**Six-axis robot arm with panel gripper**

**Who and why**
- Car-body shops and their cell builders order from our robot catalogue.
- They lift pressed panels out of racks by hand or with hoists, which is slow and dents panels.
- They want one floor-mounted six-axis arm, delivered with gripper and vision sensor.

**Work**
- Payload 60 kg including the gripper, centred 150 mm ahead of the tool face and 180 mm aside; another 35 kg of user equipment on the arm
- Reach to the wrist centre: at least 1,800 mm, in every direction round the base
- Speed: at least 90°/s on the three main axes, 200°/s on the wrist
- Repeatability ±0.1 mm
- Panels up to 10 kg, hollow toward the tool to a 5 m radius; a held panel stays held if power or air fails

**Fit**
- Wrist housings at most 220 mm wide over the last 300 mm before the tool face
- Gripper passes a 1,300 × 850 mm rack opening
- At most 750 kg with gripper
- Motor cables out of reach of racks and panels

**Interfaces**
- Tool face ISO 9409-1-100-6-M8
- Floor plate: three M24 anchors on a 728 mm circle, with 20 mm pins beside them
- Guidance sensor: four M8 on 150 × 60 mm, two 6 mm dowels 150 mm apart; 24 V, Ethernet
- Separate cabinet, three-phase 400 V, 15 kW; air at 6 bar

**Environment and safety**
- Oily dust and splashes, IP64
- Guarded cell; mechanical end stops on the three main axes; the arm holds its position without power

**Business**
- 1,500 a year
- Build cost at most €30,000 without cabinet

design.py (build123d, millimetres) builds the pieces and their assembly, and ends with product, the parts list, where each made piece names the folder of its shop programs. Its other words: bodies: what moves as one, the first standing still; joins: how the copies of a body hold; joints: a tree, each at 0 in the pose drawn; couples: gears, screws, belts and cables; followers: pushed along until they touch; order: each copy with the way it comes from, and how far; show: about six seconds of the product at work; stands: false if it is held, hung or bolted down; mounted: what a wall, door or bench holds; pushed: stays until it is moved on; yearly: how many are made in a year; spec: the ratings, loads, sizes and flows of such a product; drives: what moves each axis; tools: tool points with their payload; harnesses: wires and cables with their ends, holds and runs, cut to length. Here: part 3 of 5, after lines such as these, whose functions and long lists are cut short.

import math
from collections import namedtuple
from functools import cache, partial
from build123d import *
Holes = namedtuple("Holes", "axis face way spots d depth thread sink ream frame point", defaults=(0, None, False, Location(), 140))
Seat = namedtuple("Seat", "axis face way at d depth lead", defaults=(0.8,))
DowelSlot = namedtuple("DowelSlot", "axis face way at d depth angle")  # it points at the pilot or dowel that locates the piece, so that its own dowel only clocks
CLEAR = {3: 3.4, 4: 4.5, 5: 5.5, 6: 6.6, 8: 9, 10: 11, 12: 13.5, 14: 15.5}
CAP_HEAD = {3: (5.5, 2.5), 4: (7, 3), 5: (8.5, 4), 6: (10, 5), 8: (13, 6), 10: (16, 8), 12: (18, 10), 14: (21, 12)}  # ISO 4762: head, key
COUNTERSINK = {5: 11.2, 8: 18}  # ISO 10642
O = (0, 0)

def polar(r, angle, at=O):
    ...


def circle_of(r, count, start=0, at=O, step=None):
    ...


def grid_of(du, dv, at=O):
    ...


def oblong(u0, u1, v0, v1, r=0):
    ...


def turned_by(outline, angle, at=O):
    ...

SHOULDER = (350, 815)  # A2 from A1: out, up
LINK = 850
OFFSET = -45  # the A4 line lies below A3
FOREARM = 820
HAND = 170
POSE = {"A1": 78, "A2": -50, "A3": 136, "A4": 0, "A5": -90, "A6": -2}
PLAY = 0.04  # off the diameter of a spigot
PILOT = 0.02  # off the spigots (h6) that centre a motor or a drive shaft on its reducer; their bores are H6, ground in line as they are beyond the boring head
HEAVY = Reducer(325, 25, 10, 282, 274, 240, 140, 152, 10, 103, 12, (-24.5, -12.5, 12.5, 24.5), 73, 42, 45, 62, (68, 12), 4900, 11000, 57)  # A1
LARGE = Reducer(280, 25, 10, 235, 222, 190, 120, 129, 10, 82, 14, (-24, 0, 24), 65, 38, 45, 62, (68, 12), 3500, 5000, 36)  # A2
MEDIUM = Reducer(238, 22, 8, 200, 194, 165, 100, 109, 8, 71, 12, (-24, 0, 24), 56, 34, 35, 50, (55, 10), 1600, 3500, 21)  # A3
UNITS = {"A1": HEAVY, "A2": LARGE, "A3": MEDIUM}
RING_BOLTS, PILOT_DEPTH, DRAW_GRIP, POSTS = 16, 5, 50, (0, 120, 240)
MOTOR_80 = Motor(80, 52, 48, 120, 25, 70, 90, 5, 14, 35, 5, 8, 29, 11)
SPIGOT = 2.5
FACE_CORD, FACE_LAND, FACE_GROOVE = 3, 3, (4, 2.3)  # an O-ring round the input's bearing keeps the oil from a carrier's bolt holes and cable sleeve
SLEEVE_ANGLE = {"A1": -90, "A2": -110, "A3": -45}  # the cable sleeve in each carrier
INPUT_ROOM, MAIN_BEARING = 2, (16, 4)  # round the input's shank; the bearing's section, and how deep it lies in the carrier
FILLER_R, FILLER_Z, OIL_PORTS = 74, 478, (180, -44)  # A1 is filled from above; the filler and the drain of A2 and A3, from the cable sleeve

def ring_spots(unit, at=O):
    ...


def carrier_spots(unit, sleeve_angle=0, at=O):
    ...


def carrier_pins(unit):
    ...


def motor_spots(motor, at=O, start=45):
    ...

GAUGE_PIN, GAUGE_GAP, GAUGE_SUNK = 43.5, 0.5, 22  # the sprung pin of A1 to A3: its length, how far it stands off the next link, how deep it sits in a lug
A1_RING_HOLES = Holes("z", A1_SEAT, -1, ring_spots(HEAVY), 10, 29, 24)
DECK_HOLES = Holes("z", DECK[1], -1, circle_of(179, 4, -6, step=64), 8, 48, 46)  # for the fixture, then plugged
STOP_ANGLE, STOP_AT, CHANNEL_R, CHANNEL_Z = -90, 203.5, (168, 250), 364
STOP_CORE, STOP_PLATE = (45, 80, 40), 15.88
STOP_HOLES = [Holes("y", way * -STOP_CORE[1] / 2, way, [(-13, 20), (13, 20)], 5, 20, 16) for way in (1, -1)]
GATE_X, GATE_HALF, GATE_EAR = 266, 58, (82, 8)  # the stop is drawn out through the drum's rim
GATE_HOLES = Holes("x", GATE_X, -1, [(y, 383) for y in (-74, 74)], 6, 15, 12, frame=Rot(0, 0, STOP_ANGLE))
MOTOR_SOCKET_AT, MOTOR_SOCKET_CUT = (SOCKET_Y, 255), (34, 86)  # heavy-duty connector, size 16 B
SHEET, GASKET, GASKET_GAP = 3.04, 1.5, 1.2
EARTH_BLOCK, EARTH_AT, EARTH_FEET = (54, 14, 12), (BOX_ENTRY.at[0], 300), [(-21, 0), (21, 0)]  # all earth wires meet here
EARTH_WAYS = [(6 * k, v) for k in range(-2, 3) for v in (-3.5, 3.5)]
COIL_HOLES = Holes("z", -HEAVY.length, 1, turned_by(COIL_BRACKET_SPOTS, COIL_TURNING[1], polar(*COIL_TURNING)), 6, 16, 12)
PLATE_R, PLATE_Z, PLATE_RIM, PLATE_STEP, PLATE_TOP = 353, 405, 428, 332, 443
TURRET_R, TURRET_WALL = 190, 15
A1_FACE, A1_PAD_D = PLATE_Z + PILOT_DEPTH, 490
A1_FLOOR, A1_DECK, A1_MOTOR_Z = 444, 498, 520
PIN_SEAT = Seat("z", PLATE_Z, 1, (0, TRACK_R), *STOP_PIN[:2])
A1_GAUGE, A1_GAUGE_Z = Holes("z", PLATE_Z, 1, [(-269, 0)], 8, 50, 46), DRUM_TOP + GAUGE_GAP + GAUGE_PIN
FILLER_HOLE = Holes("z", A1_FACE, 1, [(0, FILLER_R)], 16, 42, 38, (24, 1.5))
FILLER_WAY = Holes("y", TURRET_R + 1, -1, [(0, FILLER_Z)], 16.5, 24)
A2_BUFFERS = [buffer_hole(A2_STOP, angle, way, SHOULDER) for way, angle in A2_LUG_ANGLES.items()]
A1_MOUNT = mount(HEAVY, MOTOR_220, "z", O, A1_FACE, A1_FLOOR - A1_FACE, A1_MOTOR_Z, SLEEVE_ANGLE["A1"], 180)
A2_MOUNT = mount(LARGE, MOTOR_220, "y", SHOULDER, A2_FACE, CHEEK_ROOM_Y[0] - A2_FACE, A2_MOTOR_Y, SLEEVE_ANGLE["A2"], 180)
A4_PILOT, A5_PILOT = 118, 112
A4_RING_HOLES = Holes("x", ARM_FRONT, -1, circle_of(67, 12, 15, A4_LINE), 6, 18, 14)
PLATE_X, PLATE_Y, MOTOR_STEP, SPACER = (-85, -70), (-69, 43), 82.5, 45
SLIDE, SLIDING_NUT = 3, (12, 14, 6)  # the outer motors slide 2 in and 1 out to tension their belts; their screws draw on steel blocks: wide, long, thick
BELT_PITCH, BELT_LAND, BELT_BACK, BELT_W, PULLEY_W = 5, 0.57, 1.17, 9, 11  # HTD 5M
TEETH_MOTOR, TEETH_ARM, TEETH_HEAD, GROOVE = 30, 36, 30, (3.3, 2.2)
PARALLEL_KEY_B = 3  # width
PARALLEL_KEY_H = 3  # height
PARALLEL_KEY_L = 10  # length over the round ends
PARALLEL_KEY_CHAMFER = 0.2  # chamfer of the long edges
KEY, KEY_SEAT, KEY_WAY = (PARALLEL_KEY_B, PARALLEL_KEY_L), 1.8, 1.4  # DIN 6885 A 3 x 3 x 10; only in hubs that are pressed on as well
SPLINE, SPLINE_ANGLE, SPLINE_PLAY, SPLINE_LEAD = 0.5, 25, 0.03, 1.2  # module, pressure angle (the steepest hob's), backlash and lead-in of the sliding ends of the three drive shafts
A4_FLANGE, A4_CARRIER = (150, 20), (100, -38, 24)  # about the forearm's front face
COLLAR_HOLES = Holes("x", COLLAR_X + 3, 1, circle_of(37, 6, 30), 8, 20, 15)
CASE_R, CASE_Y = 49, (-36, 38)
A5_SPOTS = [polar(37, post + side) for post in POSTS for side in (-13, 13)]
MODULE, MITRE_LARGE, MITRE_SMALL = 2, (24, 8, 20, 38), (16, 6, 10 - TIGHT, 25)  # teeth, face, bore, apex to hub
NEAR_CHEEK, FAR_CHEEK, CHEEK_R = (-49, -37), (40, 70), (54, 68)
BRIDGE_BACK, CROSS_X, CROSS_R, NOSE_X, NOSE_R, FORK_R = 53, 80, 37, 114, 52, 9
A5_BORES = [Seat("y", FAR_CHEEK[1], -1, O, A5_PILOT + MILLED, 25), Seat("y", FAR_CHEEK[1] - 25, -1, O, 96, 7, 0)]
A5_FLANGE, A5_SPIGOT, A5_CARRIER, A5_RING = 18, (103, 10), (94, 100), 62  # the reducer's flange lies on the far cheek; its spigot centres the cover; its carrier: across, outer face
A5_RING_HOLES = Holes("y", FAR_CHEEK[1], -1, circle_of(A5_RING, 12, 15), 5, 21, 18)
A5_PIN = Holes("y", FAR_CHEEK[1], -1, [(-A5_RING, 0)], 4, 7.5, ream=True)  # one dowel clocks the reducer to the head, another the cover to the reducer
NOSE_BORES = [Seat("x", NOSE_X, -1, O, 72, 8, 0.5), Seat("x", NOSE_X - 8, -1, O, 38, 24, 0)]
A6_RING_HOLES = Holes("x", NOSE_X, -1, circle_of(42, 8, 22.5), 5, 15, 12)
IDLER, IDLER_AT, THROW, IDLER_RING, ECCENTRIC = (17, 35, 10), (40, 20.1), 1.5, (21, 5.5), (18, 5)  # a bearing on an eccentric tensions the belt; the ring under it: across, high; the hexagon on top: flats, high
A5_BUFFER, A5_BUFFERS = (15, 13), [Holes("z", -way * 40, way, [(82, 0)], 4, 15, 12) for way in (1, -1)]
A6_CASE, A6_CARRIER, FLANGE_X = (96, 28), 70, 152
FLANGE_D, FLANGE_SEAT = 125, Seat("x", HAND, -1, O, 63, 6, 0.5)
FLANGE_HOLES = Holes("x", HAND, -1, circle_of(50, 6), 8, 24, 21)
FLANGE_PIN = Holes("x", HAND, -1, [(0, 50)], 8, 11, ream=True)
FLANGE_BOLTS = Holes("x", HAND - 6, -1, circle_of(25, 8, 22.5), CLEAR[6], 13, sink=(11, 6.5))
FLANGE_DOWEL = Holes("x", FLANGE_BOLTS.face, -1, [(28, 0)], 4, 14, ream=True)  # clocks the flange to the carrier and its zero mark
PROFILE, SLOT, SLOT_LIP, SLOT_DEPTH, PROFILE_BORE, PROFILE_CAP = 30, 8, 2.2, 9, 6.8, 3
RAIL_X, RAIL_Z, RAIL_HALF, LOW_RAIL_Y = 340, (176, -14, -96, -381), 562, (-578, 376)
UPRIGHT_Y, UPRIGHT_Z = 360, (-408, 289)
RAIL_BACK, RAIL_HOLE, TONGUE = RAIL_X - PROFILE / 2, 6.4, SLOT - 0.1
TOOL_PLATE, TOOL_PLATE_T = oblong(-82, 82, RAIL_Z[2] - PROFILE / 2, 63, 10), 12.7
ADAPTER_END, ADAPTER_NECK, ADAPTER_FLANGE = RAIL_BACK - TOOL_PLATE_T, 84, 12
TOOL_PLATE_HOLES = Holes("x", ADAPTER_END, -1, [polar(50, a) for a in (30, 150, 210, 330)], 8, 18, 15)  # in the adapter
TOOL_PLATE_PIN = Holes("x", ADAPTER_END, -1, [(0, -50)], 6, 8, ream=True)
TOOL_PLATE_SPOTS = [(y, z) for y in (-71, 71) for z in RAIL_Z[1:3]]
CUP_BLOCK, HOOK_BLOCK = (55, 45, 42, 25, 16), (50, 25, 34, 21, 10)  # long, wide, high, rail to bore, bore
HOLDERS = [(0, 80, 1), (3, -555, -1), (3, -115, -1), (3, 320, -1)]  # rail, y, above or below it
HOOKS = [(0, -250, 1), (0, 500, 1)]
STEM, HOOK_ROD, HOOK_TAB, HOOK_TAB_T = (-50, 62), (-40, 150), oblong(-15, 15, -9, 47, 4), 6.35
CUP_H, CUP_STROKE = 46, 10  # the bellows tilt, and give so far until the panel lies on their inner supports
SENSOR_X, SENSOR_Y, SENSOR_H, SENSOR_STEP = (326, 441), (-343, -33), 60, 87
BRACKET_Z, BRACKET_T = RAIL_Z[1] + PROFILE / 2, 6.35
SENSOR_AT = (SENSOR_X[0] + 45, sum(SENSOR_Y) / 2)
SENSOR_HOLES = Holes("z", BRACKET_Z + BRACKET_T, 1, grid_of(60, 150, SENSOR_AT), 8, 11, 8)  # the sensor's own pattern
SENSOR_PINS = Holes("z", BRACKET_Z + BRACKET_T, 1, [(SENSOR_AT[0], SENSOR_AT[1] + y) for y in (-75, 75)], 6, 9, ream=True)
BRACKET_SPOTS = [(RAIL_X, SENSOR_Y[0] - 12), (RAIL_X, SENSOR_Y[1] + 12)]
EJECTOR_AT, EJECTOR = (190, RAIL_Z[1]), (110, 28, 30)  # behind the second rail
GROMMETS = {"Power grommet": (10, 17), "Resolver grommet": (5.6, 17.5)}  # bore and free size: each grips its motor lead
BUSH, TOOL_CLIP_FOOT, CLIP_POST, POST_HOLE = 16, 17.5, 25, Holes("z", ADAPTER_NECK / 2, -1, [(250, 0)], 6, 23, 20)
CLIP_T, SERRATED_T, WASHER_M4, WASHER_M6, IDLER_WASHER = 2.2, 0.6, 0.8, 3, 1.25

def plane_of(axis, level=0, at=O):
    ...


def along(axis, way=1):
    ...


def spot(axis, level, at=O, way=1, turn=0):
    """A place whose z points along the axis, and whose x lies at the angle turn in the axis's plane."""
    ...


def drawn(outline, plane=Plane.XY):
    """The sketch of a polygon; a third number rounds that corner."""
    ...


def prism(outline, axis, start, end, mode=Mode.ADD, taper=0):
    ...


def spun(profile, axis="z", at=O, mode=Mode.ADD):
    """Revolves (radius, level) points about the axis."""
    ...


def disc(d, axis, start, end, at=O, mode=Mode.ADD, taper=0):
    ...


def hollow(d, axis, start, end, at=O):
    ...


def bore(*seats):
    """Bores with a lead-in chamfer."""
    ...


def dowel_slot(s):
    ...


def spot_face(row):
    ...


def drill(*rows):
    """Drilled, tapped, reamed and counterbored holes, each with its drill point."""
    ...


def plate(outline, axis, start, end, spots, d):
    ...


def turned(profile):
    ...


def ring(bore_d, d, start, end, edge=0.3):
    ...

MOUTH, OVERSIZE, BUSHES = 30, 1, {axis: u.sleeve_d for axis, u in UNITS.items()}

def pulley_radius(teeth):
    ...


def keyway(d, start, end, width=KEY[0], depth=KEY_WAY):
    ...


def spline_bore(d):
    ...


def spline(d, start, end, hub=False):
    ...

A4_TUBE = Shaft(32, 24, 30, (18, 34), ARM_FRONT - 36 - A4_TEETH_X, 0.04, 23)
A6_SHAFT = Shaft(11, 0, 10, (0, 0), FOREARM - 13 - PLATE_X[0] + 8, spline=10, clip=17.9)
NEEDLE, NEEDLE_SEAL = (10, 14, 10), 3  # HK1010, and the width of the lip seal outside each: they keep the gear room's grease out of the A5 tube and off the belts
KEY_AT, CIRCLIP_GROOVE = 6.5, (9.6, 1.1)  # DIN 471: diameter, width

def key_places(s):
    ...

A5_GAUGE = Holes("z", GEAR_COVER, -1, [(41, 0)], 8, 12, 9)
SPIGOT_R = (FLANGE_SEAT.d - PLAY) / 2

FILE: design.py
ADAPTER_PROFILE = [(25, HAND - 5), (SPIGOT_R - 0.5, HAND - 5), (SPIGOT_R, HAND - 4.5), (SPIGOT_R, HAND), (FLANGE_D / 2, HAND), (FLANGE_D / 2, HAND + ADAPTER_FLANGE), (ADAPTER_NECK / 2, HAND + ADAPTER_FLANGE),
                   (ADAPTER_NECK / 2, ADAPTER_END - ADAPTER_FLANGE), (FLANGE_D / 2, ADAPTER_END - ADAPTER_FLANGE), (FLANGE_D / 2, ADAPTER_END), (SPIGOT_R, ADAPTER_END), (SPIGOT_R, ADAPTER_END + 2.5), (SPIGOT_R - 0.5, ADAPTER_END + 3), (25, ADAPTER_END + 3)]
ADAPTER_HOLES = [FLANGE_HOLES._replace(way=1, d=CLEAR[8], depth=13, thread=0), FLANGE_PIN._replace(way=1, depth=14), TOOL_PLATE_HOLES, TOOL_PLATE_PIN]
DRIVER_HOLES = Holes("x", ADAPTER_END, -1, FLANGE_HOLES.spots, 14, ADAPTER_FLANGE + 1)  # the flange's screws and their driver pass here
TOOL_PLATE_FIXING = [Holes("x", RAIL_BACK, -1, TOOL_PLATE_HOLES.spots, CLEAR[8], 15, sink=(14, 8.2)), TOOL_PLATE_PIN._replace(way=1, depth=9)]
TOOL_PLATE_SEAT = Seat("x", ADAPTER_END, 1, O, FLANGE_SEAT.d, 3.5, 0.5)
TOOL_PLATE_SCREWS = Holes("x", ADAPTER_END, 1, TOOL_PLATE_SPOTS, CLEAR[6], 14)


def make_adapter():
    with BuildPart() as adapter:
        spun(ADAPTER_PROFILE, "x")
        drill(*ADAPTER_HOLES, DRIVER_HOLES, POST_HOLE)
    return adapter.part


def make_tool_plate():
    with BuildPart() as part:
        prism(TOOL_PLATE, "x", ADAPTER_END, RAIL_BACK)
        bore(TOOL_PLATE_SEAT)
        drill(*TOOL_PLATE_FIXING, TOOL_PLATE_SCREWS)
    return part.part


def profile_outline():
    """30 x 30 with four T-slots of 8 mm."""
    h, lip, floor = PROFILE / 2, PROFILE / 2 - SLOT_LIP, PROFILE / 2 - SLOT_DEPTH
    half = [(floor, 4.2), (floor + 4, 8.2), (lip, 8.2), (lip, SLOT / 2 + 0.1), (h, SLOT / 2 + 0.1), (h, h - 2), (h - 0.27, h - 1)]
    return [p for a in (0, 90, 180, 270) for p in turned_by([(u, -v) for u, v in half[::-1]] + half, a)]


def block_spots(rail):
    return [y for k, y, _ in HOLDERS + HOOKS if k == rail]


# Along z: from, to, places of the holes along x (to the uprights), of those along y (to the blocks)
PROFILES = {"top": (-RAIL_HALF, RAIL_HALF, (-UPRIGHT_Y, UPRIGHT_Y), block_spots(0)), "middle": (-RAIL_HALF, RAIL_HALF, (-UPRIGHT_Y, UPRIGHT_Y), []),
            "bottom": (*LOW_RAIL_Y, (-UPRIGHT_Y, UPRIGHT_Y), block_spots(3)), "upright": (*UPRIGHT_Z, (), [])}


def profile(kind):
    start, end, across, upward = PROFILES[kind]
    with BuildPart() as part:
        prism(profile_outline(), "z", start, end)
        hollow(PROFILE_BORE, "z", start, end)
        for axis, places in (("x", across), ("y", upward)):
            for z in places:
                hollow(RAIL_HOLE, axis, -PROFILE, PROFILE, (0, z))
    return part.part


def make_top_rail():
    return profile("top")


def make_middle_rail():
    return profile("middle")


def make_bottom_rail():
    return profile("bottom")


def make_upright():
    return profile("upright")


def profile_cap():  # bought; its peg is drawn without the ribs
    with BuildPart() as cap:
        prism([(*p, 2) for p in grid_of(PROFILE, PROFILE)], "z", 0, PROFILE_CAP, taper=3)
        spun([(0, 0), (PROFILE_BORE / 2 + 0.04, 0), (PROFILE_BORE / 2 + 0.04, -7.4), (PROFILE_BORE / 2 - 0.5, -8), (1.5, -8), (1.4, -0.5), (0, -0.5)])
    return cap.part


def block_holes(size):
    """The screw from the rail, and the set screw on the stem."""
    return Holes("z", -2, 1, [O], 6, size[3] - size[4] / 2 - 2, size[3] - size[4] / 2 - 4), Holes("z", size[2], -1, [O], 6, size[2] - size[3], size[2] - size[3] - 2)


def block(size):
    long, wide, high, centre, d = size
    with BuildPart() as part:
        Box(long, wide, high, align=(Align.CENTER, Align.CENTER, Align.MIN))
        prism(grid_of(TONGUE, wide), "z", 0, -2)  # tongue in the rail's slot
        hollow(d, "x", -long, long, (0, centre))
        drill(*block_holes(size))
    return part.part


def make_cup_block():
    return block(CUP_BLOCK)


def make_hook_block():
    return block(HOOK_BLOCK)


STEM_R, STEM_COLLAR = CUP_BLOCK[4] / 2 - 0.03, CUP_BLOCK[0] / 2
STEM_PROFILE = [(0, STEM[0]), (STEM_R - 0.5, STEM[0]), (STEM_R, STEM[0] + 0.5), (STEM_R, STEM_COLLAR), (14, STEM_COLLAR), (14, 38), (21, 44), (21, STEM[1] - 2), (19, STEM[1]), (0, STEM[1])]
STEM_HOLES = [Holes("z", z, way, [O], 10, 58, 13) for z, way in zip(STEM, (1, -1))]
ROD_PROFILE, ROD_HOLE = ring(0, HOOK_BLOCK[4] - 0.05, *HOOK_ROD, 0.5), Holes("z", HOOK_ROD[1], -1, [O], 5, 14, 10)


def make_cup_stem():
    with BuildPart() as stem:
        spun(STEM_PROFILE)
        drill(*STEM_HOLES)
    return stem.part


def make_hook_rod():
    with BuildPart() as rod:
        spun(ROD_PROFILE)
        drill(ROD_HOLE)
    return rod.part


def make_hook_tab():
    return plate(HOOK_TAB, "z", 0, HOOK_TAB_T, [O], CLEAR[5])


BRACKET = [(RAIL_BACK + 1, SENSOR_Y[0] - 22, 4), (RAIL_X + 13, SENSOR_Y[0] - 22, 4), (RAIL_X + 13, SENSOR_Y[0] + 10, 6), (SENSOR_X[0] + SENSOR_STEP, SENSOR_AT[1] - 90, 8),
           (SENSOR_X[0] + SENSOR_STEP, SENSOR_AT[1] + 90, 8), (RAIL_X + 13, SENSOR_Y[1] - 10, 6), (RAIL_X + 13, SENSOR_Y[1] + 22, 4), (RAIL_BACK + 1, SENSOR_Y[1] + 22, 4)]
BRACKET_PIN = SENSOR_PINS._replace(face=0, spots=SENSOR_PINS.spots[:1])
BRACKET_SLOT = DowelSlot("z", 0, 1, SENSOR_PINS.spots[1], SENSOR_PINS.d, BRACKET_T + 0.5, 90)


def make_sensor_bracket():
    with BuildPart() as part:
        add(plate(BRACKET, "z", 0, BRACKET_T, BRACKET_SPOTS, CLEAR[6]))
        for at in SENSOR_HOLES.spots:
            spun([(0, 0), (COUNTERSINK[8] / 2, 0), (CLEAR[8] / 2, (COUNTERSINK[8] - CLEAR[8]) / 2), (CLEAR[8] / 2, BRACKET_T), (0, BRACKET_T)], "z", at, Mode.SUBTRACT)
        drill(BRACKET_PIN)
        dowel_slot(BRACKET_SLOT)
    return part.part


# ---- Bought motors, along z from the flange
def octagon(flats, waist, r=4):
    return [p for a in (0, 90, 180, 270) for p in turned_by([(flats, flats - waist * 2 ** 0.5, r), (flats, waist * 2 ** 0.5 - flats, r)], a)]


def motor_sizes(m):
    """Radius of the room inside, ends of the stator, ends of the brake, ends of the socket block."""
    block = (62, 92) if m is MOTOR_80 else (m.length - m.frame * 0.2 - 20, m.length - 1)
    return min(m.frame / 2, m.pcd / 2 - CAP_HEAD[m.screw][0] / 2) * 0.9, (m.flange + 4, m.length * 0.68), (m.length * 0.72, m.length - 8), block


def motor_housing(m):
    room, _, brake, plugs = motor_sizes(m)
    with BuildPart() as part:
        prism(octagon(m.frame / 2, m.corner), "z", 0, m.flange)
        disc(2 * m.corner, "z", 0, m.flange, mode=Mode.INTERSECT)
        prism(octagon(m.frame / 2 - 0.5, m.waist), "z", m.flange, m.length)
        prism(oblong(0, m.frame / 2 + m.box, -m.frame * 0.29, m.frame * 0.29, 4), "z", *plugs)
        spun(ring(0, m.spigot - PILOT, -SPIGOT, 1, 0.5))
        spun([(0, m.length), (m.frame * 0.34, m.length), (m.frame * 0.32, m.length + m.cap, 6), (0, m.length + m.cap)])
        head = CAP_HEAD[m.screw][0] / 2 + 1
        for k, at in enumerate(motor_spots(m)):
            hollow(CLEAR[m.screw], "z", 0, m.flange, at)
            prism(turned_by(oblong(m.pcd / 2 - head, m.pcd, -head, head, head - 0.5), 45 + 90 * k), "z", m.flange, m.length, Mode.SUBTRACT)
        r, top = m.shaft / 2 + 0.03, m.length + m.cap - 4
        spun([(0, -3), (r, -3), (r, m.flange), (room, m.flange), (room, brake[1]), (r, brake[1]), (r, m.length), (m.frame * 0.26, m.length), (m.frame * 0.26, top), (0, top)], mode=Mode.SUBTRACT)
    return part.part


def motor_stator(m):
    room, (start, end), _, _ = motor_sizes(m)
    coil = (end - start) * 0.15
    return turned([(room * 0.62, start + coil), (room * 0.66, start, 2), (room * 0.9, start, 2), (room * 0.92, start + coil), (room, start + coil), (room, end - coil), (room * 0.92, end - coil),
                   (room * 0.9, end, 2), (room * 0.66, end, 2), (room * 0.62, end - coil)])


def motor_brake(m):
    room, _, brake, _ = motor_sizes(m)
    return turned(ring(m.shaft + 1, room * 1.7, *brake, 1))


def motor_resolver(m):
    return turned(ring(m.shaft + 1, min(m.frame * 0.5, 76), m.length, m.length + m.cap - 8, 1))


def shaft_centre(m):
    return Holes("z", -m.reach, 1, [O], 8 if m.shaft > 20 else 5, 25, 20)


def motor_rotor(m):
    room, (start, end), _, _ = motor_sizes(m)
    r, magnets, coil = m.shaft / 2, room * 0.62 - 1, (end - start) * 0.15
    with BuildPart() as part:
        spun([(0, -m.reach), (r - 1, -m.reach), (r, 1 - m.reach), (r, start + coil), (magnets, start + coil), (magnets, end - coil), (r, end - coil), (r, m.length + m.cap - 8), (0, m.length + m.cap - 8)])
        with BuildSketch(plane_of("x", 0, (0, -m.reach * 0.6))):
            SlotOverall(m.reach * 0.7, m.key, rotation=90)
        extrude(amount=r + 2)
        drill(shaft_centre(m))
    return part.part


# ---- Bought cycloidal reducers, along z from the carrier's mounting face
Works = namedtuple("Works", "r crank spur pins discs gears")  # radius of the carrier, of the cranks' circle and of their spur gears; pins in the ring; levels of the two discs, and of the spur gears
WORKS = {HEAVY: Works(HEAVY.carrier / 2, 63, 42, 70, (-42, -82), (-102, -114)), LARGE: Works(LARGE.carrier / 2, 57, 36.5, 85, (-36, -68), (-86, -96)),
         MEDIUM: Works(MEDIUM.carrier / 2, 44, 28.5, 70, (-29, -53), (-71, -79)), "A5": Works(A5_CARRIER[0] / 2, 26, 20, 40, (62, 80), (84, 90))}


def cranks_of(w):
    return circle_of(w.crank, 3, 60)


def posts(w, room=0):
    with BuildSketch() as sketch:
        for angle in POSTS:
            add(drawn(turned_by([(w.r * (0.3 - 1.4 * room), 0, w.r / 12), (w.r * 1.2, -w.r * (0.91 + 1.4 * room)), (w.r * 1.2, w.r * (0.91 + 1.4 * room))], angle)))
        Circle(w.r * (0.975 + room), mode=Mode.INTERSECT)
    return sketch.sketch


def works_room(w):
    """What a carrier leaves free between its three posts."""
    with BuildPart() as room:
        disc(2.2 * w.r, "z", *w.discs)
        extrude(posts(w), 200, both=True, mode=Mode.SUBTRACT)
        for at in cranks_of(w):
            disc(0.27 * w.r, "z", w.discs[0] + (w.discs[0] - w.discs[1]) * 0.7, w.gears[1], at)
            disc(2 * w.spur + 0.6, "z", min(w.gears) - 0.3, max(w.gears) + 0.3, at)
    return room.part


def crank(w):
    middle, throw = sum(w.discs) / 2, w.r / 70
    with BuildPart() as part:
        disc(0.26 * w.r, "z", w.discs[0] + (w.discs[0] - w.discs[1]) * 0.68, w.gears[1])
        disc(2 * w.spur, "z", *w.gears)
        for level, way in zip(w.discs, (1, -1)):
            disc(0.38 * w.r, "z", middle, middle + (level - middle) * 0.97, (way * throw, 0))
    return part.part


def cycloid_disc(w):
    with BuildPart() as part:
        with BuildSketch(Plane.XY.offset(0.4)):
            Circle(1.055 * w.r)
            Circle(0.29 * w.r, mode=Mode.SUBTRACT)
            add(posts(w, 0.02), mode=Mode.SUBTRACT)
            with Locations(*cranks_of(w)):
                Circle(0.21 * w.r, mode=Mode.SUBTRACT)
        extrude(amount=abs(w.discs[0] - w.discs[1]) / 2 - 0.8)
    return part.part


def bearing_sizes(u):
    section, sunk = MAIN_BEARING
    return u.carrier - 2 * sunk + 0.06, u.carrier + 2 * (section - sunk)


def main_bearing(u):
    return turned(ring(*bearing_sizes(u), 0, MAIN_BEARING[0], 1))


def bearing_levels(u):
    return WORKS[u].discs[0] + 2, WORKS[u].discs[1] - MAIN_BEARING[0] - 1


def gauge_hole(r, carrier, level):
    """Through the case's rim, down to the carrier."""
    return Holes("x", -r + 0.5, 1, [(0, level)], 8, r - 0.5 - carrier / 2 + GAUGE_GAP, 9)


def zero_mark(gauge, turn):
    drill(Holes("x", gauge.face + gauge.depth - 1, 1, gauge.spots, 4, 1, frame=Rot(0, 0, turn)))


def seat_gauge(row):
    hollow(11, "x", row.face, row.face - 2, row.spots[0])
    drill(row)


def reducer_case(u):
    seat, r, pilot = -u.gap - u.thick, u.carrier / 2 + 0.03, (u.pilot - PLAY) / 2
    with BuildPart() as part:
        spun([(r, -u.gap), (u.flange / 2 - 1, -u.gap), (u.flange / 2, -u.gap - 1), (u.flange / 2, seat), (pilot, seat), (pilot, seat - 6), (pilot - 2.4, seat - 6), (pilot - 2.4, seat - 10), (pilot, seat - 10),
              (pilot, seat - 19), (pilot - 1, seat - 20), (u.body / 2, seat - 20), (u.body / 2, 7 - u.length), (u.body / 2 - 2, 5 - u.length), (r, 5 - u.length)])
        drill(Holes("z", -u.gap, -1, ring_spots(u), CLEAR[u.ring_m], u.thick, sink=(CAP_HEAD[u.ring_m][0] + 1.5, u.ring_m + 0.5)))
        hollow(1.07 * u.carrier, "z", *WORKS[u].discs)
        for level in bearing_levels(u):
            hollow(bearing_sizes(u)[1], "z", level, level + MAIN_BEARING[0])
    return part.part


def oil_holes(u, upright):
    """On the axis: the drain of the upright unit, the level plug of the others, which have their filler and drain at the rim."""
    return Holes("z", -u.length, 1, [O] + [polar(u.bolts - 2, a) for a in OIL_PORTS if not upright], 16, 25, 15)


def reducer_carrier(u, upright):
    with BuildPart() as part:
        spun(ring(0, u.carrier - PILOT, -u.length, 0, 1))
        add(works_room(WORKS[u]), mode=Mode.SUBTRACT)
        for level in bearing_levels(u):
            spun(oblong(u.carrier / 2 - MAIN_BEARING[1], u.carrier, level - 0.03, level + MAIN_BEARING[0] + 0.03), mode=Mode.SUBTRACT)
        hollow(u.shaft + 2 * INPUT_ROOM, "z", 0, 20 - u.length)
        bore(Seat("z", -u.length, 1, (u.sleeve, 0), u.sleeve_d, u.length), Seat("z", 0, -1, O, u.seal, 1.5, 0))
        drill(Holes("z", -u.length, 1, carrier_spots(u), CLEAR[u.bolt_m], u.length, sink=(CAP_HEAD[u.bolt_m][0] + 2, 20)), oil_holes(u, upright), carrier_pins(u))
        if upright:
            drill(Holes("z", 4, -1, [O], 10, 58, frame=Pos(-FILLER_R, 0) * Rot(0, 32, 0)))  # the oil's way in
            drill(COIL_HOLES)
    return part.part


def reducer_input(u, m, motor_face):
    """The long input pinion, keyed on the motor's shaft and drawn onto it by a bolt."""
    top, floor, r, w = motor_face - 6, motor_face - m.reach, u.shaft / 2, WORKS[u]
    pinion = w.crank - w.spur - 0.4
    with BuildPart() as part:
        spun([(0, w.gears[1]), (pinion, w.gears[1]), (pinion, w.gears[0] + 6), (r, w.gears[0] + 18), (r, top - 4), (r - 1.2, top), (m.shaft / 2, top), (m.shaft / 2, floor), (0, floor)])
        keyway(m.shaft, top, floor, m.key, 2.3)
        drill(Holes("z", -u.length, 1, [O], CLEAR[8], u.length + floor, sink=(14, u.length + floor - DRAW_GRIP)))
    return part.part


A4_GAUGE, A6_GAUGE = gauge_hole(A4_FLANGE[0] / 2, A4_CARRIER[0], 7), gauge_hole(A6_CASE[0] / 2, A6_CARRIER, A6_CASE[1] - 8)
A6_CARRIER_HOLES = Holes("z", FLANGE_X - NOSE_X, -1, FLANGE_BOLTS.spots, 6, 15, 12)
A5_TOP = FAR_CHEEK[1] + A5_FLANGE


def a4_case():
    r, rim, pilot = A4_CARRIER[0] / 2 + 0.03, A4_FLANGE[0] / 2, (A4_PILOT - PILOT) / 2
    with BuildPart() as part:
        spun([(r, -36), (54, -36), (54, -20), (pilot - 1, -20), (pilot, -19), (pilot, -9), (pilot - 1.6, -9), (pilot - 1.6, -6), (pilot, -6), (pilot, 0), (rim, 0), (rim, 13), (rim - 13, A4_FLANGE[1]), (r, A4_FLANGE[1])])
        drill(Holes("z", A4_FLANGE[1], -1, [(u, v - OFFSET) for u, v in A4_RING_HOLES.spots], CLEAR[6], A4_FLANGE[1], sink=(11, 12)))
        seat_gauge(A4_GAUGE)
    return part.part


def a4_carrier():
    d, start, end = A4_CARRIER
    with BuildPart() as part:
        spun(ring(40.1, d - PLAY, start, end, 0.6))
        drill(Holes("z", start, 1, COLLAR_HOLES.spots, CLEAR[8], end - start, sink=(14.5, 9)))
        zero_mark(A4_GAUGE, 0)
    return part.part


def a4_input():
    with BuildPart() as part:
        spun([(15.5, -54), (20, -54), (20, 20), (12, 20), (12, -35), (15, -35), (15, -53.5)])
        keyway(A4_TUBE.d, -54, -35)
    return part.part


def a5_case():
    r, pilot, spigot, start, end = A5_CARRIER[0] / 2 + 0.03, (A5_PILOT - PLAY) / 2, (A5_SPIGOT[0] - PILOT) / 2, A5_BORES[1].face + 1, A5_TOP + A5_SPIGOT[1]
    with BuildPart() as part:
        spun([(r, start), (pilot - 0.6, start), (pilot, start + 0.6), (pilot, FAR_CHEEK[1]), (CHEEK_R[1], FAR_CHEEK[1]), (CHEEK_R[1], A5_TOP), (spigot, A5_TOP), (spigot, end - 0.6), (spigot - 0.6, end), (r, end)])
        hollow(2.14 * WORKS["A5"].r, "z", *WORKS["A5"].discs)
        drill(Holes("z", FAR_CHEEK[1], 1, A5_RING_HOLES.spots, CLEAR[5], A5_FLANGE), A5_PIN._replace(axis="z", way=1), A5_PIN._replace(axis="z", face=A5_TOP))
    return part.part


def a5_carrier():
    """Open on its axis, under the gear cover: an anvil backs the input there while the mitre gear is pressed on."""
    r, top = A5_CARRIER[0] / 2, A5_CARRIER[1]
    with BuildPart() as part:
        spun([(18, CASE_Y[1] - 3), (25.5, CASE_Y[1] - 3), (25.98, CASE_Y[1] - 2.5), (25.98, CASE_Y[1]), (r, CASE_Y[1]), (r, top), (12.05, top), (12.05, 41), (18, 41)])
        add(works_room(WORKS["A5"]), mode=Mode.SUBTRACT)
        drill(Holes("z", top, -1, A5_SPOTS, CLEAR[8], top - CASE_Y[1], sink=(14, 9)))
        drill(Holes("z", top, -1, turned_by(A5_GAUGE.spots, 180), 4, 0.5))  # the zero mark
    return part.part


def keyed_input(d, start, shoulder, end, pinion=()):
    with BuildPart() as part:
        spun([(0, start), (d / 2 - 0.5, start), (d / 2, start + 0.5), (d / 2, shoulder), (d / 2 + 2, shoulder), (d / 2 + 2, end), (0, end)])
        if pinion:
            disc(pinion[0], "z", end, pinion[1])
        with BuildSketch(plane_of("x", d / 2 - KEY_SEAT, (0, start + KEY_AT))):
            SlotOverall(KEY[1], KEY[0], rotation=90)
        extrude(amount=KEY[0], mode=Mode.SUBTRACT)
    return part.part


def a6_case():
    r, pilot = A6_CARRIER / 2 + 0.03, (NOSE_BORES[0].d - PLAY) / 2
    with BuildPart() as part:
        spun([(7.05, -7), (pilot - 0.5, -7), (pilot, -6.5), (pilot, 0), (A6_CASE[0] / 2, 0), (A6_CASE[0] / 2, A6_CASE[1] - 1), (A6_CASE[0] / 2 - 1, A6_CASE[1]), (r, A6_CASE[1]), (r, 3), (7.05, 3)])
        drill(Holes("z", A6_CASE[1], -1, A6_RING_HOLES.spots, CLEAR[5], A6_CASE[1], sink=(9.5, 8)))
        seat_gauge(A6_GAUGE)
    return part.part


def a6_carrier():
    """Open on its axis like that of A5, under the tool flange."""
    with BuildPart() as part:
        spun(ring(0, A6_CARRIER - PLAY, 3.1, FLANGE_X - NOSE_X, 0.6))
        hollow(14.1, "z", 3, FLANGE_X - NOSE_X)
        drill(A6_CARRIER_HOLES, FLANGE_DOWEL._replace(axis="z", face=A6_CARRIER_HOLES.face, depth=7))
        zero_mark(A6_GAUGE, 180)
    return part.part

# ---- Other bought parts
def mitre_gear(teeth, face, bore_d, back):
    """Straight teeth at 45 degrees, along z from the apex."""
    r, c = teeth * MODULE / 2, 0.5 ** 0.5
    cone, virtual = r / c, teeth / c
    place = lambda t, h: (t * (cone + h) * c, t * (cone - h) * c)
    inner, tip, root = 1 - face / cone, 0.9 * MODULE, -1.5 * MODULE
    involute = lambda radius: math.tan(a := math.acos(min(1, cone * math.cos(math.radians(20)) / radius))) - a
    flank = [polar(cone + h, math.degrees(math.pi / 2 / virtual + 0.08 / cone + involute(cone + h) - involute(cone))) for h in (-1.2 * MODULE, 0, 1.2 * MODULE)]
    with BuildPart() as gap:
        for t in (inner - 0.05, 1.05):
            with BuildSketch(Plane((0, 0, t * cone / c), (c, 0, -c), (c, 0, c))):
                with BuildLine():
                    a, b = (ThreePointArc(*[(u * t, v * t * s) for u, v in flank]) for s in (1, -1))
                    Line(a @ 0, b @ 0)
                    Line(a @ 1, b @ 1)
                make_face()
        loft(ruled=True)
    front, hub, well = place(inner, root), bore_d / 2 + 5.5, bore_d / 2 + 3
    with BuildPart() as gear:
        spun([(bore_d / 2, back - 12), *([(well, back - 12), (well, front[1])] if back - 12 > front[1] else []), front, place(inner, tip), place(1, tip), place(1, root), (hub, place(1, root)[1]), (hub, back), (bore_d / 2, back)])
        with PolarLocations(0, teeth):
            add(gap.part, mode=Mode.SUBTRACT)
        keyway(bore_d, 0, back + 1)
    return gear.part


# Each belt's wheels (centre, radius) anticlockwise, a negative radius on its back, and its teeth
BELTS = {"Arm belt": ([(O, pulley_radius(TEETH_ARM)), ((MOTOR_STEP, 0), pulley_radius(TEETH_MOTOR))], 66),
         "Head belt": ([(O, pulley_radius(TEETH_HEAD)), ((CROSS_X, 0), pulley_radius(TEETH_HEAD)), (IDLER_AT, -IDLER[1] / 2 - BELT_LAND - BELT_BACK)], 65)}


def belt_outline(wheels, out):
    pairs = list(zip(wheels, wheels[1:] + wheels[:1]))
    normals = [math.degrees(math.atan2(b[1] - a[1], b[0] - a[0]) - math.acos((ra - rb) / math.dist(a, b))) for (a, ra), (b, rb) in pairs]
    with BuildSketch() as sketch:
        with BuildLine():
            for ((a, ra), (b, rb)), on, off in zip(pairs, normals, normals[1:] + normals[:1]):
                wrap = (off - on) % math.copysign(360, rb)
                Line(polar(ra + out, on, a), polar(rb + out, on, b))
                ThreePointArc(*[polar(rb + out, on + wrap * t, b) for t in (0, 0.5, 1)])
        make_face()
    return sketch.sketch


def belt(wheels):
    """Drawn to the land between its teeth"""
    with BuildPart() as part:
        extrude(belt_outline(wheels, BELT_LAND + BELT_BACK), BELT_W, dir=(0, 0, 1))
        extrude(belt_outline(wheels, 0), BELT_W, dir=(0, 0, 1), mode=Mode.SUBTRACT)
    return part.part


def wrist_buffer():
    d, height = A5_BUFFER
    return turned([(0, -10), (2, -10), (2, 0), (d / 2, 0), (d / 2, height, 1), (0, height)])


def lock_nut(d, flats, body, height):
    with BuildPart() as nut:
        prism(circle_of(flats / 3 ** 0.5, 6), "z", 0, height)
        spun([(d / 2, 0), (flats / 2, 0), (0.58 * flats, 0.06 * flats), (0.58 * flats, body - 0.06 * flats), (flats / 2, body), (0.47 * flats, body), (0.4 * flats, height), (d / 2, height)], mode=Mode.INTERSECT)
    return nut.part


EXTERNAL_CIRCLIP_T = 1  # ring thickness
EXTERNAL_CIRCLIP_LUG = 3.3  # height of the lugs, across the ring
EXTERNAL_CIRCLIP_B = 1.8  # ring's width opposite the gap
EXTERNAL_CIRCLIP_HOLE = 1.5  # plier holes
EXTERNAL_CIRCLIP_WIDE = 3.0  # width of a lug, along the ring
EXTERNAL_CIRCLIP_GROOVE = 9.6  # groove diameter
EXTERNAL_CIRCLIP_GAP = 2.4  # gap between the lugs, fitted


def make_external_circlip_ring():
    inner = EXTERNAL_CIRCLIP_GROOVE / 2  # it sits on the groove's floor
    across = EXTERNAL_CIRCLIP_GAP / 2 + EXTERNAL_CIRCLIP_WIDE / 2  # from the middle to a plier hole
    with BuildPart() as ring:
        with BuildSketch() as flat:
            with Locations((0, 0.2 * EXTERNAL_CIRCLIP_B)):
                Circle(inner + 0.8 * EXTERNAL_CIRCLIP_B)  # off centre: the ring thins towards its lugs
            with Locations((-across, -0.6 * inner), (across, -0.6 * inner)):
                Rectangle(EXTERNAL_CIRCLIP_WIDE, inner + EXTERNAL_CIRCLIP_LUG, align=(Align.CENTER, Align.MAX))
            Circle(inner + EXTERNAL_CIRCLIP_LUG, mode=Mode.INTERSECT)
            Circle(inner, mode=Mode.SUBTRACT)
            Rectangle(EXTERNAL_CIRCLIP_GAP, inner + 2 * EXTERNAL_CIRCLIP_LUG, align=(Align.CENTER, Align.MAX), mode=Mode.SUBTRACT)
            fillet(flat.vertices(), 0.15 * EXTERNAL_CIRCLIP_B)
            down = math.sqrt((inner + EXTERNAL_CIRCLIP_LUG - EXTERNAL_CIRCLIP_HOLE) ** 2 - across**2)
            with Locations((-across, -down), (across, -down)):
                Circle(EXTERNAL_CIRCLIP_HOLE / 2, mode=Mode.SUBTRACT)  # for the pliers
        extrude(amount=EXTERNAL_CIRCLIP_T)
    return ring.part


def bearing_ring(size, outer):
    d, big, width = size
    pitch, ball = (d + big) / 4, min((big - d) * 0.125, width * 0.3)
    if outer:
        return turned([(pitch + ball * 0.8, 0), (big / 2 - 0.3, 0), (big / 2, 0.3), (big / 2, width - 0.3), (big / 2 - 0.3, width), (pitch + ball * 0.8, width), (pitch + ball * 0.8, width / 2 + ball), (pitch + ball * 1.2, width / 2), (pitch + ball * 0.8, width / 2 - ball)])
    return turned([(d / 2 + 0.3, 0), (pitch - ball * 0.8, 0), (pitch - ball * 0.8, width / 2 - ball), (pitch + ball * 0.8 - 0.04, width / 2 - ball), (pitch + ball * 1.2 - 0.04, width / 2), (pitch + ball * 0.8 - 0.04, width / 2 + ball),
                   (pitch - ball * 0.8, width / 2 + ball), (pitch - ball * 0.8, width), (d / 2 + 0.3, width), (d / 2, width - 0.3), (d / 2, 0.3)])


COUPLING_GRIP, COUPLING_SCREW = 20, Holes("x", -13, 1, [(0, 10)], 5, 8, 6.6)


def coupling():
    with BuildPart() as part:
        r = spline_bore(A6_SHAFT.d) / 2
        spun([(7, 0), (13, 0), (13, 36), (r + SPLINE_LEAD, 36), (r, 36 - SPLINE_LEAD), (r, 21), (7, 21)])
        keyway(MOTOR_80.shaft, 0, 21, MOTOR_80.key, 2.3)
        spline(A6_SHAFT.d, 21, 36, hub=True)
        drill(COUPLING_SCREW)
    return part.part


def make_parallel_key_key():
    with BuildPart() as key:
        with BuildSketch():
            SlotOverall(PARALLEL_KEY_L, PARALLEL_KEY_B)
        extrude(amount=PARALLEL_KEY_H)
        chamfer(key.faces().sort_by(Axis.Z)[0].edges() + key.faces().sort_by(Axis.Z)[-1].edges(), PARALLEL_KEY_CHAMFER)
    return key.part


def with_socket(profile, key, top, depth):
    with BuildPart() as part:
        spun(profile)
        prism(circle_of(key / 3 ** 0.5, 6), "z", top, top - depth, Mode.SUBTRACT)
    return part.part


def screw(standard, d, length):
    r, (head, key) = d / 2, CAP_HEAD[d]
    tip = [(0, -length), (r - 0.6, -length), (r, 0.6 - length)]
    if standard == "ISO4762":
        return with_socket(tip + [(r, 0), (head / 2, 0), (head / 2, 0.9 * d), (head / 2 - 0.09 * d, d), (0, d)], key, d, 0.55 * d)
    if standard == "ISO7380":
        return with_socket(tip + [(r, 0), (0.95 * d, 0), (0.95 * d, 0.1 * d), (0.75 * d, 0.38 * d), (0.4 * d, 0.55 * d), (0, 0.55 * d)], 0.6 * d, 0.55 * d, 0.35 * d)
    if standard == "ISO10642":
        return with_socket(tip + [(r, -0.62 * d), (1.12 * d, 0), (0, 0)], 0.6 * d, 0, 0.4 * d)
    return with_socket(tip + [(r, 0), (0, 0)], r, 0, r)


def shaft_seal(u):
    r, outer = u.shaft / 2, u.seal / 2
    return turned([(r + 1.5, 0), (outer, 0), (outer, 7.4), (outer - 0.6, 8), (outer - 1.8, 8), (outer - 1.8, 2), (r + 3, 2), (r + 3, 6.5), (r + 0.8, 6.5), (r, 5.4), (r, 4.8)])


def needle_seal():
    r, outer, half = NEEDLE[0] / 2, NEEDLE[1] / 2, NEEDLE_SEAL / 2
    return turned([(r + 0.5, -half), (outer, -half), (outer, half), (outer - 0.7, half), (outer - 0.7, -0.5), (r + 0.9, -0.5), (r + 0.5, 1.2), (r, 1.2), (r, 0.8)])


def sliding_nut():
    return plate([(*p, 2.5) for p in grid_of(*SLIDING_NUT[:2])], "z", 0, SLIDING_NUT[2], [O], MOTOR_80.screw)


def slot_nut():
    with BuildPart() as nut:
        prism([(-3.9, -0.4), (3.9, -0.4), (3.9, -SLOT_LIP), (7.5, -SLOT_LIP), (7.5, -5), (4.5, -8), (-4.5, -8), (-7.5, -5), (-7.5, -SLOT_LIP), (-3.9, -SLOT_LIP)], "x", -10, 10)
        hollow(6, "z", 0, -9)
    return nut.part


def p_clip(d, foot):
    r = d / 2
    with BuildPart() as clip:
        disc(d + 2.4, "y", -7.5, 7.5, (0, r + 1.3))
        prism(oblong(0, foot + 7.5, -7.5, 7.5), "z", 0, CLIP_T)
        hollow(d, "y", -8, 8, (0, r + 1.3))
        hollow(6.4, "z", 0, 3, (foot, 0))
    return clip.part


def panel_socket(d, height):
    """Screwed into an M16 x 1.5 hole."""
    with BuildPart() as part:
        prism(circle_of(11.5, 6), "z", 0, 4)
        spun([(0, -8), (8, -8), (8, 1), (d / 2, 1), (d / 2, height), (d / 2 - 1.5, height), (d / 2 - 1.5, height - 8), (0, height - 8)])
    return part.part


def earth_block():
    with BuildPart() as part:
        add(plate([(*p, 2) for p in grid_of(*EARTH_BLOCK[:2])], "z", 0, EARTH_BLOCK[2], EARTH_FEET, CLEAR[5]))
        spot_face(Holes("z", EARTH_BLOCK[2], -1, EARTH_WAYS, 3.5, 9))
    return part.part


SOCKET_EARTH = (9, -40.5, -16)  # the terminal of the earth contact, which makes first and breaks last


def motor_socket():
    with BuildPart() as part:
        add(plate([(*p, 5) for p in grid_of(45, 115)], "z", 0, 4, grid_of(32, 103), CLEAR[4]))
        prism([(*p, 6) for p in grid_of(43, 93)], "z", 4, 28)
        prism([(*p, 4) for p in grid_of(36, 86)], "z", 28, 16, Mode.SUBTRACT)
        prism([(*p, 4) for p in grid_of(MOTOR_SOCKET_CUT[0] - 1, MOTOR_SOCKET_CUT[1] - 1)], "z", 0, -10)
        prism(grid_of(7, 3.5, SOCKET_EARTH), "z", SOCKET_EARTH[2], 27)
        with Locations((0, 0, 16)):
            with GridLocations(7, 8, 4, 10):
                Cylinder(1.25, 9, align=(Align.CENTER, Align.CENTER, Align.MIN))
    return part.part


def vacuum_cup(d, stretch=1):
    """A bellows of one and a half folds; the rows are shares of its height and its diameter."""
    outside = ((0.24, 0.22, 1), (0.44, 0.44, stretch), (0.5, 0.44, stretch), (0.68, 0.3, stretch), (0.96, 0.5, stretch), (1, 0.5, stretch))
    fold, lip = ((0.33, 0.15, 1), (0.47, 0.38, stretch), (0.63, 0.22, stretch)), ((0.72, 0.24, stretch), (1, 0.47, stretch))
    with BuildPart() as cup:
        spun([(0, -10), (5, -10), (5, 0), (d * 0.27, 0), (d * 0.27, CUP_H * 0.26), (0, CUP_H * 0.26)])
        for mode, rows in ((Mode.ADD, outside), (Mode.SUBTRACT, fold), (Mode.SUBTRACT, lip)):
            for z, r, wide in rows:
                with BuildSketch(Plane.XY.offset(z * CUP_H)):
                    Ellipse(r * d * wide * 1.001, r * d / wide) if stretch > 1 else Circle(r * d)
            loft(ruled=True, mode=mode)
        for u, v in circle_of(d * 0.16, 4, 45):  # inner supports
            disc(d * 0.11 / stretch, "z", CUP_H * 0.7, CUP_H - CUP_STROKE, (u * stretch, v / stretch))
        hollow(5, "z", -10, d + CUP_H)
    return cup.part


def ejector():
    long, wide, high = EJECTOR
    with BuildPart() as part:
        add(plate([(*p, 3) for p in grid_of(long, wide)], "z", 0, 8, [(s * (long / 2 - 8), 0) for s in (-1, 1)], CLEAR[6]))
        prism([(*p, 3) for p in grid_of(long - 32, wide)], "z", 8, high)
    return part.part


SENSOR_SOCKETS, SENSOR_COLLAR = [(y, SENSOR_HOLES.face + SENSOR_H / 2) for y in (-150, -185)], 3


def screw_heads(axis, face, spots):
    """The sunk screws of a bought case."""
    with BuildSketch(plane_of(axis, face)) as heads:
        with Locations(*spots):
            Circle(2.8)
            Circle(2.3, mode=Mode.SUBTRACT)
            RegularPolygon(1.2, 6)
    extrude(heads.sketch, 1.2, dir=along(axis, -1), mode=Mode.SUBTRACT)


def sensor_body():
    (x0, x1), (y0, y1), z = SENSOR_X, SENSOR_Y, SENSOR_HOLES.face
    step, top, laser = x0 + SENSOR_STEP, z + 1 + SENSOR_H, (y1 - 73, z + 32)
    case = lambda k: [(x0 + k, y0 + k, 2), (step - k, y0 + k, 2), (step - k, y1 - 170, 15), (x1 - k, y1 - 132, 15), (x1 - k, y1 - k, 2), (x0 + k, y1 - k, 2)]
    with BuildPart() as body:
        prism(case(0.8), "z", z + 1, top)
        for start, end in ((z + 1, z + 7), (z + 7.8, top - 3.8), (top - 3, top)):  # floor, frame and lid, with a seam between them
            prism(case(0), "z", start, end)
        prism(oblong(step - 1, x1, y0 + 62, y0 + 138, 2), "z", z + 6, top)  # camera hood
        prism(oblong(y0 + 73, y0 + 127, z + 14, top - 8, 4), "x", x1, x1 - 2, Mode.SUBTRACT)
        prism([(*p, 3) for p in grid_of(36, 36, laser)], "x", x1, x1 - 0.6, Mode.SUBTRACT)
        hollow(26, "x", x1, x1 - 2, laser)  # laser window
        screw_heads("x", x1, grid_of(63, 44, (y0 + 100, z + 33.5)))
        screw_heads("x", x1 - 0.6, grid_of(28, 28, laser))
        screw_heads("z", top, [(x, y0 + 10 + 58 * k) for k in range(6) for x in (x0 + 5, (step if k < 3 else x1) - 5)])
        for at in SENSOR_SOCKETS:
            prism(circle_of(10, 6, at=at), "x", x0, x0 - SENSOR_COLLAR)
        for at in SENSOR_HOLES.spots + SENSOR_PINS.spots:
            disc(18, "z", z, z + 1, at)
        drill(SENSOR_HOLES, SENSOR_PINS)
    return body.part


LAMP_Y, LAMP_Z = (SENSOR_Y[0] + 28, SENSOR_Y[0] + 172), SENSOR_HOLES.face + 1 + SENSOR_H


def sensor_lamp():
    return plate(oblong(SENSOR_X[1] - 30, SENSOR_X[1] - 4, *LAMP_Y, 4), "z", LAMP_Z, LAMP_Z + 26, [], 0)


def lamp_window():
    return plate(oblong(LAMP_Y[0] + 7, LAMP_Y[1] - 7, LAMP_Z + 5, LAMP_Z + 22, 5), "x", SENSOR_X[1] - 4, SENSOR_X[1] - 2.5, [], 0)


def standoff(height):
    with BuildPart() as part:
        prism(circle_of(5.5 / 3 ** 0.5, 6), "z", 0, height)
        disc(3, "z", 0, -5)
        hollow(3, "z", height, height - 4.5)
    return part.part


ELBOW_HALF, ELBOW_PORT = 11, Holes("y", 14, -1, [(0, FILLER_Z - A1_FLOOR - 2)], 16, 16, 12)
FILLER_PIPE = TURRET_R + 2 - FILLER_R - ELBOW_PORT.face  # from the elbow to the turret's outside
FILLER_MOUTH = Holes("z", FILLER_PIPE + 20, -1, [O], 16, 16, 15)


def filler_elbow():
    with BuildPart() as part:
        prism(oblong(-ELBOW_HALF, ELBOW_HALF, -ELBOW_HALF, ELBOW_PORT.face, 2), "z", 0, ELBOW_PORT.spots[0][1] + ELBOW_HALF)
        disc(16, "z", 0, -14)
        hollow(10, "z", -14, ELBOW_PORT.spots[0][1] + 3)
        drill(ELBOW_PORT)
    return part.part


def filler_pipe():
    with BuildPart() as part:
        disc(16, "z", -10, FILLER_PIPE)
        prism(circle_of(22 / 3 ** 0.5, 6), "z", FILLER_PIPE, FILLER_MOUTH.face)
        hollow(10, "z", -10, FILLER_MOUTH.face)
        drill(FILLER_MOUTH)
    return part.part


def drain_valve():
    with BuildPart() as part:
        spun([(4, -12), (8, -12), (8, 8), (7, 8), (7, 20), (4, 20), (4, 10), (0, 10), (0, 0), (4, 0)])
        prism(circle_of(22 / 3 ** 0.5, 6), "z", 0, 8)
    return part.part


BASE = Rot(0, 0, -POSE["A1"])
COLUMN = Location()
UPPER = Pos(SHOULDER[0], 0, SHOULDER[1]) * Rot(0, POSE["A2"], 0)
ARM = UPPER * Pos(LINK, 0, 0) * Rot(0, POSE["A3"], 0)
WRIST = ARM * Pos(FOREARM, 0, OFFSET) * Rot(POSE["A4"], 0, 0)
HEAD = WRIST * Rot(0, POSE["A5"], 0)
TOOL = HEAD * Rot(POSE["A6"], 0, 0)


def point(frame, *p):
    return [round(v, 3) for v in (frame * Pos(*p)).position]


def heading(frame, *v):
    return [round(k, 6) for k in ((frame * Pos(*v)).position - frame.position).normalized()]


# ---- The plan of assembly: each call places copies, gives them their body and notes the step
# Cap screws are class 12.9, and all screws but the earth screws take threadlocker. Machined joint faces that have no gasket or O-ring take liquid sealant.
# The mitre gears run in a bath of fluid gear grease, and each is set by a shim chosen for it; needle bearings and splines are greased.
# Pressed pins, bearing rings, gears and pulleys also take retaining compound
PLACES, BODIES, JOINS, ORDER, SCREWS, CRANKS = {}, {"base": []}, [], [], {}, {}
BENCH = [ORDER]


def copy_of(piece, body, place):
    PLACES.setdefault(piece, []).append(place)
    BODIES.setdefault(body, []).append(name := f"{piece}-{len(PLACES[piece])}")
    return name


def put(piece, body, places, travel, way=(0, 0, 1), on=None, join="press"):
    """Copies that come from `way`, in their own coordinates; a negative travel turns it round."""
    places = places if isinstance(places, list) else [places]
    names = [copy_of(piece, body, place) for place in places]
    BENCH[-1].append({"put": names, "from": heading(places[0], *(v * travel for v in way)), "travel": abs(travel)})
    JOINS.extend([name, on, join] for name in names if on)
    return names[0]


def put_unit(name, parts, place, travel):
    names = [copy_of(f"{name} {part}", body, place) for part, body in parts.items()]
    BENCH[-1].append({"put": names, "from": heading(place, 0, 0, travel), "travel": abs(travel)})
    return names


def put_belt(piece, body, place):
    BENCH[-1].append({"put": [name := copy_of(piece, body, place)], "in_place": "wound"})
    return name


def put_screws(body, frame, row, grip, length, standard="ISO4762", travel=None, around=None):
    """Screws into a tapped row, through `grip` of other pieces; under an overhang they come in from all `around` a point."""
    piece = {"ISO4762": "Cap screw", "ISO7380": "Button screw", "ISO10642": "Countersunk screw", "ISO4026": "Set screw"}[standard] + f" M{row.d}x{length}"
    SCREWS[piece] = (standard, row.d, length)
    if around is None:
        put(piece, body, [frame * row.frame * spot(row.axis, row.face - row.way * grip, at, -row.way) for at in row.spots], travel or length + 5)
    for at in row.spots if around else ():
        place = frame * spot(row.axis, row.face - row.way * grip, at, -row.way, math.degrees(math.atan2(at[1] - around[1], at[0] - around[0])))
        BENCH[-1].append({"put": [copy_of(piece, body, place)], "path": [[v * (travel or length + 5) for v in heading(place, 0, 0, 1)], [v * 120 for v in heading(place, 1, 0, 0)]]})


def put_bearing(size, outer, inner, place, travel, housing, shaft_copy=None):
    rings = put_unit(f"Bearing {size}", {"outer": outer, "inner": inner}, place, travel)
    JOINS.extend([r, other, "press"] for r, other in zip(rings, (housing, shaft_copy)) if other)


def put_motor(axis, m, body, place, length, spacer=0, pinion=0):
    """On the bench a main motor takes its reducer's pinion, and the one on the spacer its coupling; `pinion` is the way from its flange to the carrier."""
    begin(f"{axis} motor")
    names = put_unit(f"Motor {m.frame}", {"housing": body, "stator": body, "brake": body, "resolver": body, "rotor": f"{axis} rotor"}, place, 300)
    if pinion:
        put(f"{axis} reducer input", f"{axis} rotor", place * Pos(0, 0, -pinion), -m.reach - 5)
        put_screws(f"{axis} rotor", place, shaft_centre(m), DRAW_GRIP, 65, travel=200)
    if spacer:
        put("Coupling", f"{axis} rotor", hub := place * spot("z", COUPLING_GRIP - m.reach, way=-1), 30)
        put_screws(f"{axis} rotor", hub, COUPLING_SCREW, 0, 6, "ISO4026")
    bring(place, (0, 0, 1), 500 if pinion else 90)
    put_screws(body, place, Holes("z", -spacer, -1, motor_spots(m), m.screw, 0), m.flange + spacer, length)
    return names[1], names[4]


def put_key(body, place, s, front, shaft_copy):
    put("Parallel key", body, place * spot("x", s.d / 2 - KEY_SEAT, (0, key_places(s)[not front]), turn=90), 5, on=shaft_copy)


def put_cover(piece, seal, body, frame, row, at=O, flip=1):
    """A sheet cover squeezes its gasket by a fifth; `flip` lays both on their other face."""
    for name, thick, middle in ((seal, GASKET, GASKET_GAP / 2), (piece, SHEET, GASKET_GAP + SHEET / 2)):
        put(name, body, frame * spot(row.axis, row.face - row.way * middle, at, -row.way * flip) * Pos(0, 0, -thick / 2), 20 * flip)
    put_screws(body, frame, row, GASKET_GAP + SHEET, 12, "ISO7380")


def put_earth(body, frame, row, length):
    """A screw of its own for an earth wire's ring, on a washer that bites into the casting."""
    put(f"Serrated washer M{row.d}", body, frame * spot(row.axis, row.face, row.spots[0], -row.way), 80)
    put_screws(body, frame, row, SERRATED_T, length, travel=80)
    return BODIES[body][-1]


def screw_in(piece, body, frame, row, travel, sunk=0):
    put(piece, body, [frame * row.frame * spot(row.axis, row.face + row.way * sunk, at, -row.way) for at in row.spots], travel)


def put_mitre_gear(size, body, apex, s, shaft_copy):
    """Shim, key and gear go on a shaft's end; `apex` is the place of the gear."""
    back = {"Large": MITRE_LARGE, "Small": MITRE_SMALL}[size][3]
    put(f"{size} shim", body, apex * Pos(0, 0, back), -20)
    put_key(body, apex * Pos(0, 0, back - 12), s, True, shaft_copy)
    put(f"{size} mitre gear", body, apex, -20, on=shaft_copy)


def put_conduit_clip(body, frame, row, turn):
    foot = frame * spot(row.axis, row.face, row.spots[0], -row.way, turn)
    put("Clip post", body, foot, 30)
    put("Conduit clip", body, clip := foot * Pos(-TOOL_CLIP_FOOT, 0, CLIP_POST), 20)
    put_screws(body, frame, row, CLIP_POST + CLIP_T, 40)
    return clip


def put_cable_bush(axis, u, body, sleeve_place):
    put(f"{axis} cable bush", body, sleeve_place * spot("z", -u.length, (u.sleeve, 0), -1), MOUTH + 5, on=f"{axis} reducer carrier-1")


def begin(group):
    BENCH[-1].append({"group": group, "steps": (steps := [])})
    BENCH.append(steps)


def bring(frame, way, travel, shifts=()):
    """The group comes from `way`; `shifts` are its last small moves, from its place outward."""
    BENCH.pop()
    moves = [[v * length for v in heading(frame, *to)] for to, length in (*shifts, (way, travel))]
    BENCH[-1].append({"put": ["@" + BENCH[-1][-1]["group"]], **({"path": moves} if shifts else {"from": heading(frame, *way), "travel": travel})})


def works_of(axis, w, carrier, place):
    """The discs and cranks of a reducer."""
    names = [copy_of(f"{axis} reducer disc", carrier, place * Pos(0, 0, level)) for level in (min(w.discs), sum(w.discs) / 2)]
    for k, at in enumerate(cranks_of(w), 1):
        CRANKS[axis, k] = (carrier, place, (*at, w.discs[1]), "z")
        names.append(copy_of(f"{axis} reducer crank", f"{axis} crank {k}", place * Pos(*at)))
    return names


def put_main_reducer(axis, u, case, carrier, frame, place, ring_holes, sleeve_place, post):
    """A reducer with its O-ring, plugs, edge guard and the dowel in its carrier's `post` goes into its bore, and is bolted down."""
    begin(f"{axis} reducer")
    names = [copy_of(f"{axis} reducer {part}", body, at) for part, body, at in (("case", case, place), ("carrier", carrier, sleeve_place))]
    bearings = [copy_of(f"{axis} reducer bearing", case, place * Pos(0, 0, level)) for level in bearing_levels(u)]
    BENCH[-1].append({"put": names + bearings + works_of(axis, WORKS[u], carrier, sleeve_place)})
    put("Dowel 8x20", carrier, sleeve_place * Pos(*polar(u.sleeve, post), -10), 30, on=names[1])
    BENCH[-1].append({"put": [copy_of(f"O-ring {u.pilot}", case, place * Pos(0, 0, -u.gap - u.thick - 8))], "from": heading(place, 0, 0, -1), "travel": u.length})
    screw_in("Drain valve" if axis == "A1" else "Oil plug", carrier, sleeve_place, oil_holes(u, axis == "A1"), 20)
    put(f"Edge guard {u.sleeve_d}", carrier, sleeve_place * Pos(u.sleeve, 0, -BUSH), 30, on=names[1])
    bring(place, (0, 0, 1), 150)
    put_screws(case, frame, ring_holes, u.thick - u.ring_m - 0.5, 30 if u is MEDIUM else 35)


def put_seals(u, rotor, body, frame, m, casting):
    """Seal and bearing of the input pinion, and what else goes into a casting before its carrier."""
    on_floor = lambda s: frame * spot(s.axis, s.face + s.depth, s.at, -1)
    put(f"Shaft seal {u.shaft}", body, on_floor(m.seal), 40, on=casting)
    put_bearing(f"{u.shaft}x{u.bearing[0]}", body, rotor, on_floor(m.bearing), 30, casting)
    put(f"Carrier O-ring {u.shaft}", body, frame * spot(m.bearing.axis, m.bearing.face + FACE_GROOVE[1] / 2, m.bearing.at, -1), 30)
    for piece, at in zip(GROMMETS, m.leads.spots[::1 if m.leads.axis == "y" else -1]):
        put(piece, body, frame * spot(m.leads.axis, m.leads.face, at), 20, on=casting)


# Base and A1
put("Base", "base", BASE, 100)
put_screws("base", BASE, DECK_HOLES, 0, 10, "ISO4026", 40)
A1_SLEEVE, A1_MOTOR = spot("z", A1_FACE, turn=SLEEVE_ANGLE["A1"]), spot("z", A1_MOTOR_Z, turn=180)
put_main_reducer("A1", HEAVY, "base", "column", BASE, BASE * spot("z", A1_FACE), A1_RING_HOLES, A1_SLEEVE, POSTS[1])
begin("trailing stop")
STOP = BASE * GATE_HOLES.frame * Pos(STOP_AT, 0, CHANNEL_Z)
put("Stop core", "trailing stop", STOP, 10)
for row in STOP_HOLES:
    put("Stop plate", "trailing stop", STOP * spot("y", row.face, way=-row.way, turn=90 - 90 * row.way), 10)
    put_screws("trailing stop", STOP, row, STOP_PLATE, 30, "ISO10642")
bring(STOP, (1, 0, 0), 130)
put("Stop gate", "base", BASE * GATE_HOLES.frame, 50, (1, 0, 0))
put_screws("base", BASE, GATE_HOLES, GATE_EAR[1], 18)
begin("column")
put("Column", "column", COLUMN, 10)
for axis, m in (("A1", A1_MOUNT), ("A2", A2_MOUNT)):
    put_seals(UNITS[axis], f"{axis} rotor", "column", COLUMN, m, "Column-1")
put("Stop pin", "column", spot("z", PLATE_Z, PIN_SEAT.at, -1), 60, on="Column-1")
put("Long zeroing gauge", "column", spot("z", A1_GAUGE_Z, A1_GAUGE.spots[0]), 50)
for row in A2_BUFFERS:
    screw_in("Shoulder buffer", "column", COLUMN, row, 25)
put("Filler O-ring", "column", spot("z", A1_FACE + FILLER_HOLE.sink[1] / 2, FILLER_HOLE.spots[0], -1), 20)
put("Filler elbow", "column", spot("z", A1_FLOOR + 2, FILLER_HOLE.spots[0]), 100)
put("Filler pipe", "column", FILLER := spot("y", FILLER_R + ELBOW_PORT.face, FILLER_WAY.spots[0]), 130)
screw_in("Oil plug", "column", FILLER, FILLER_MOUTH, 20)
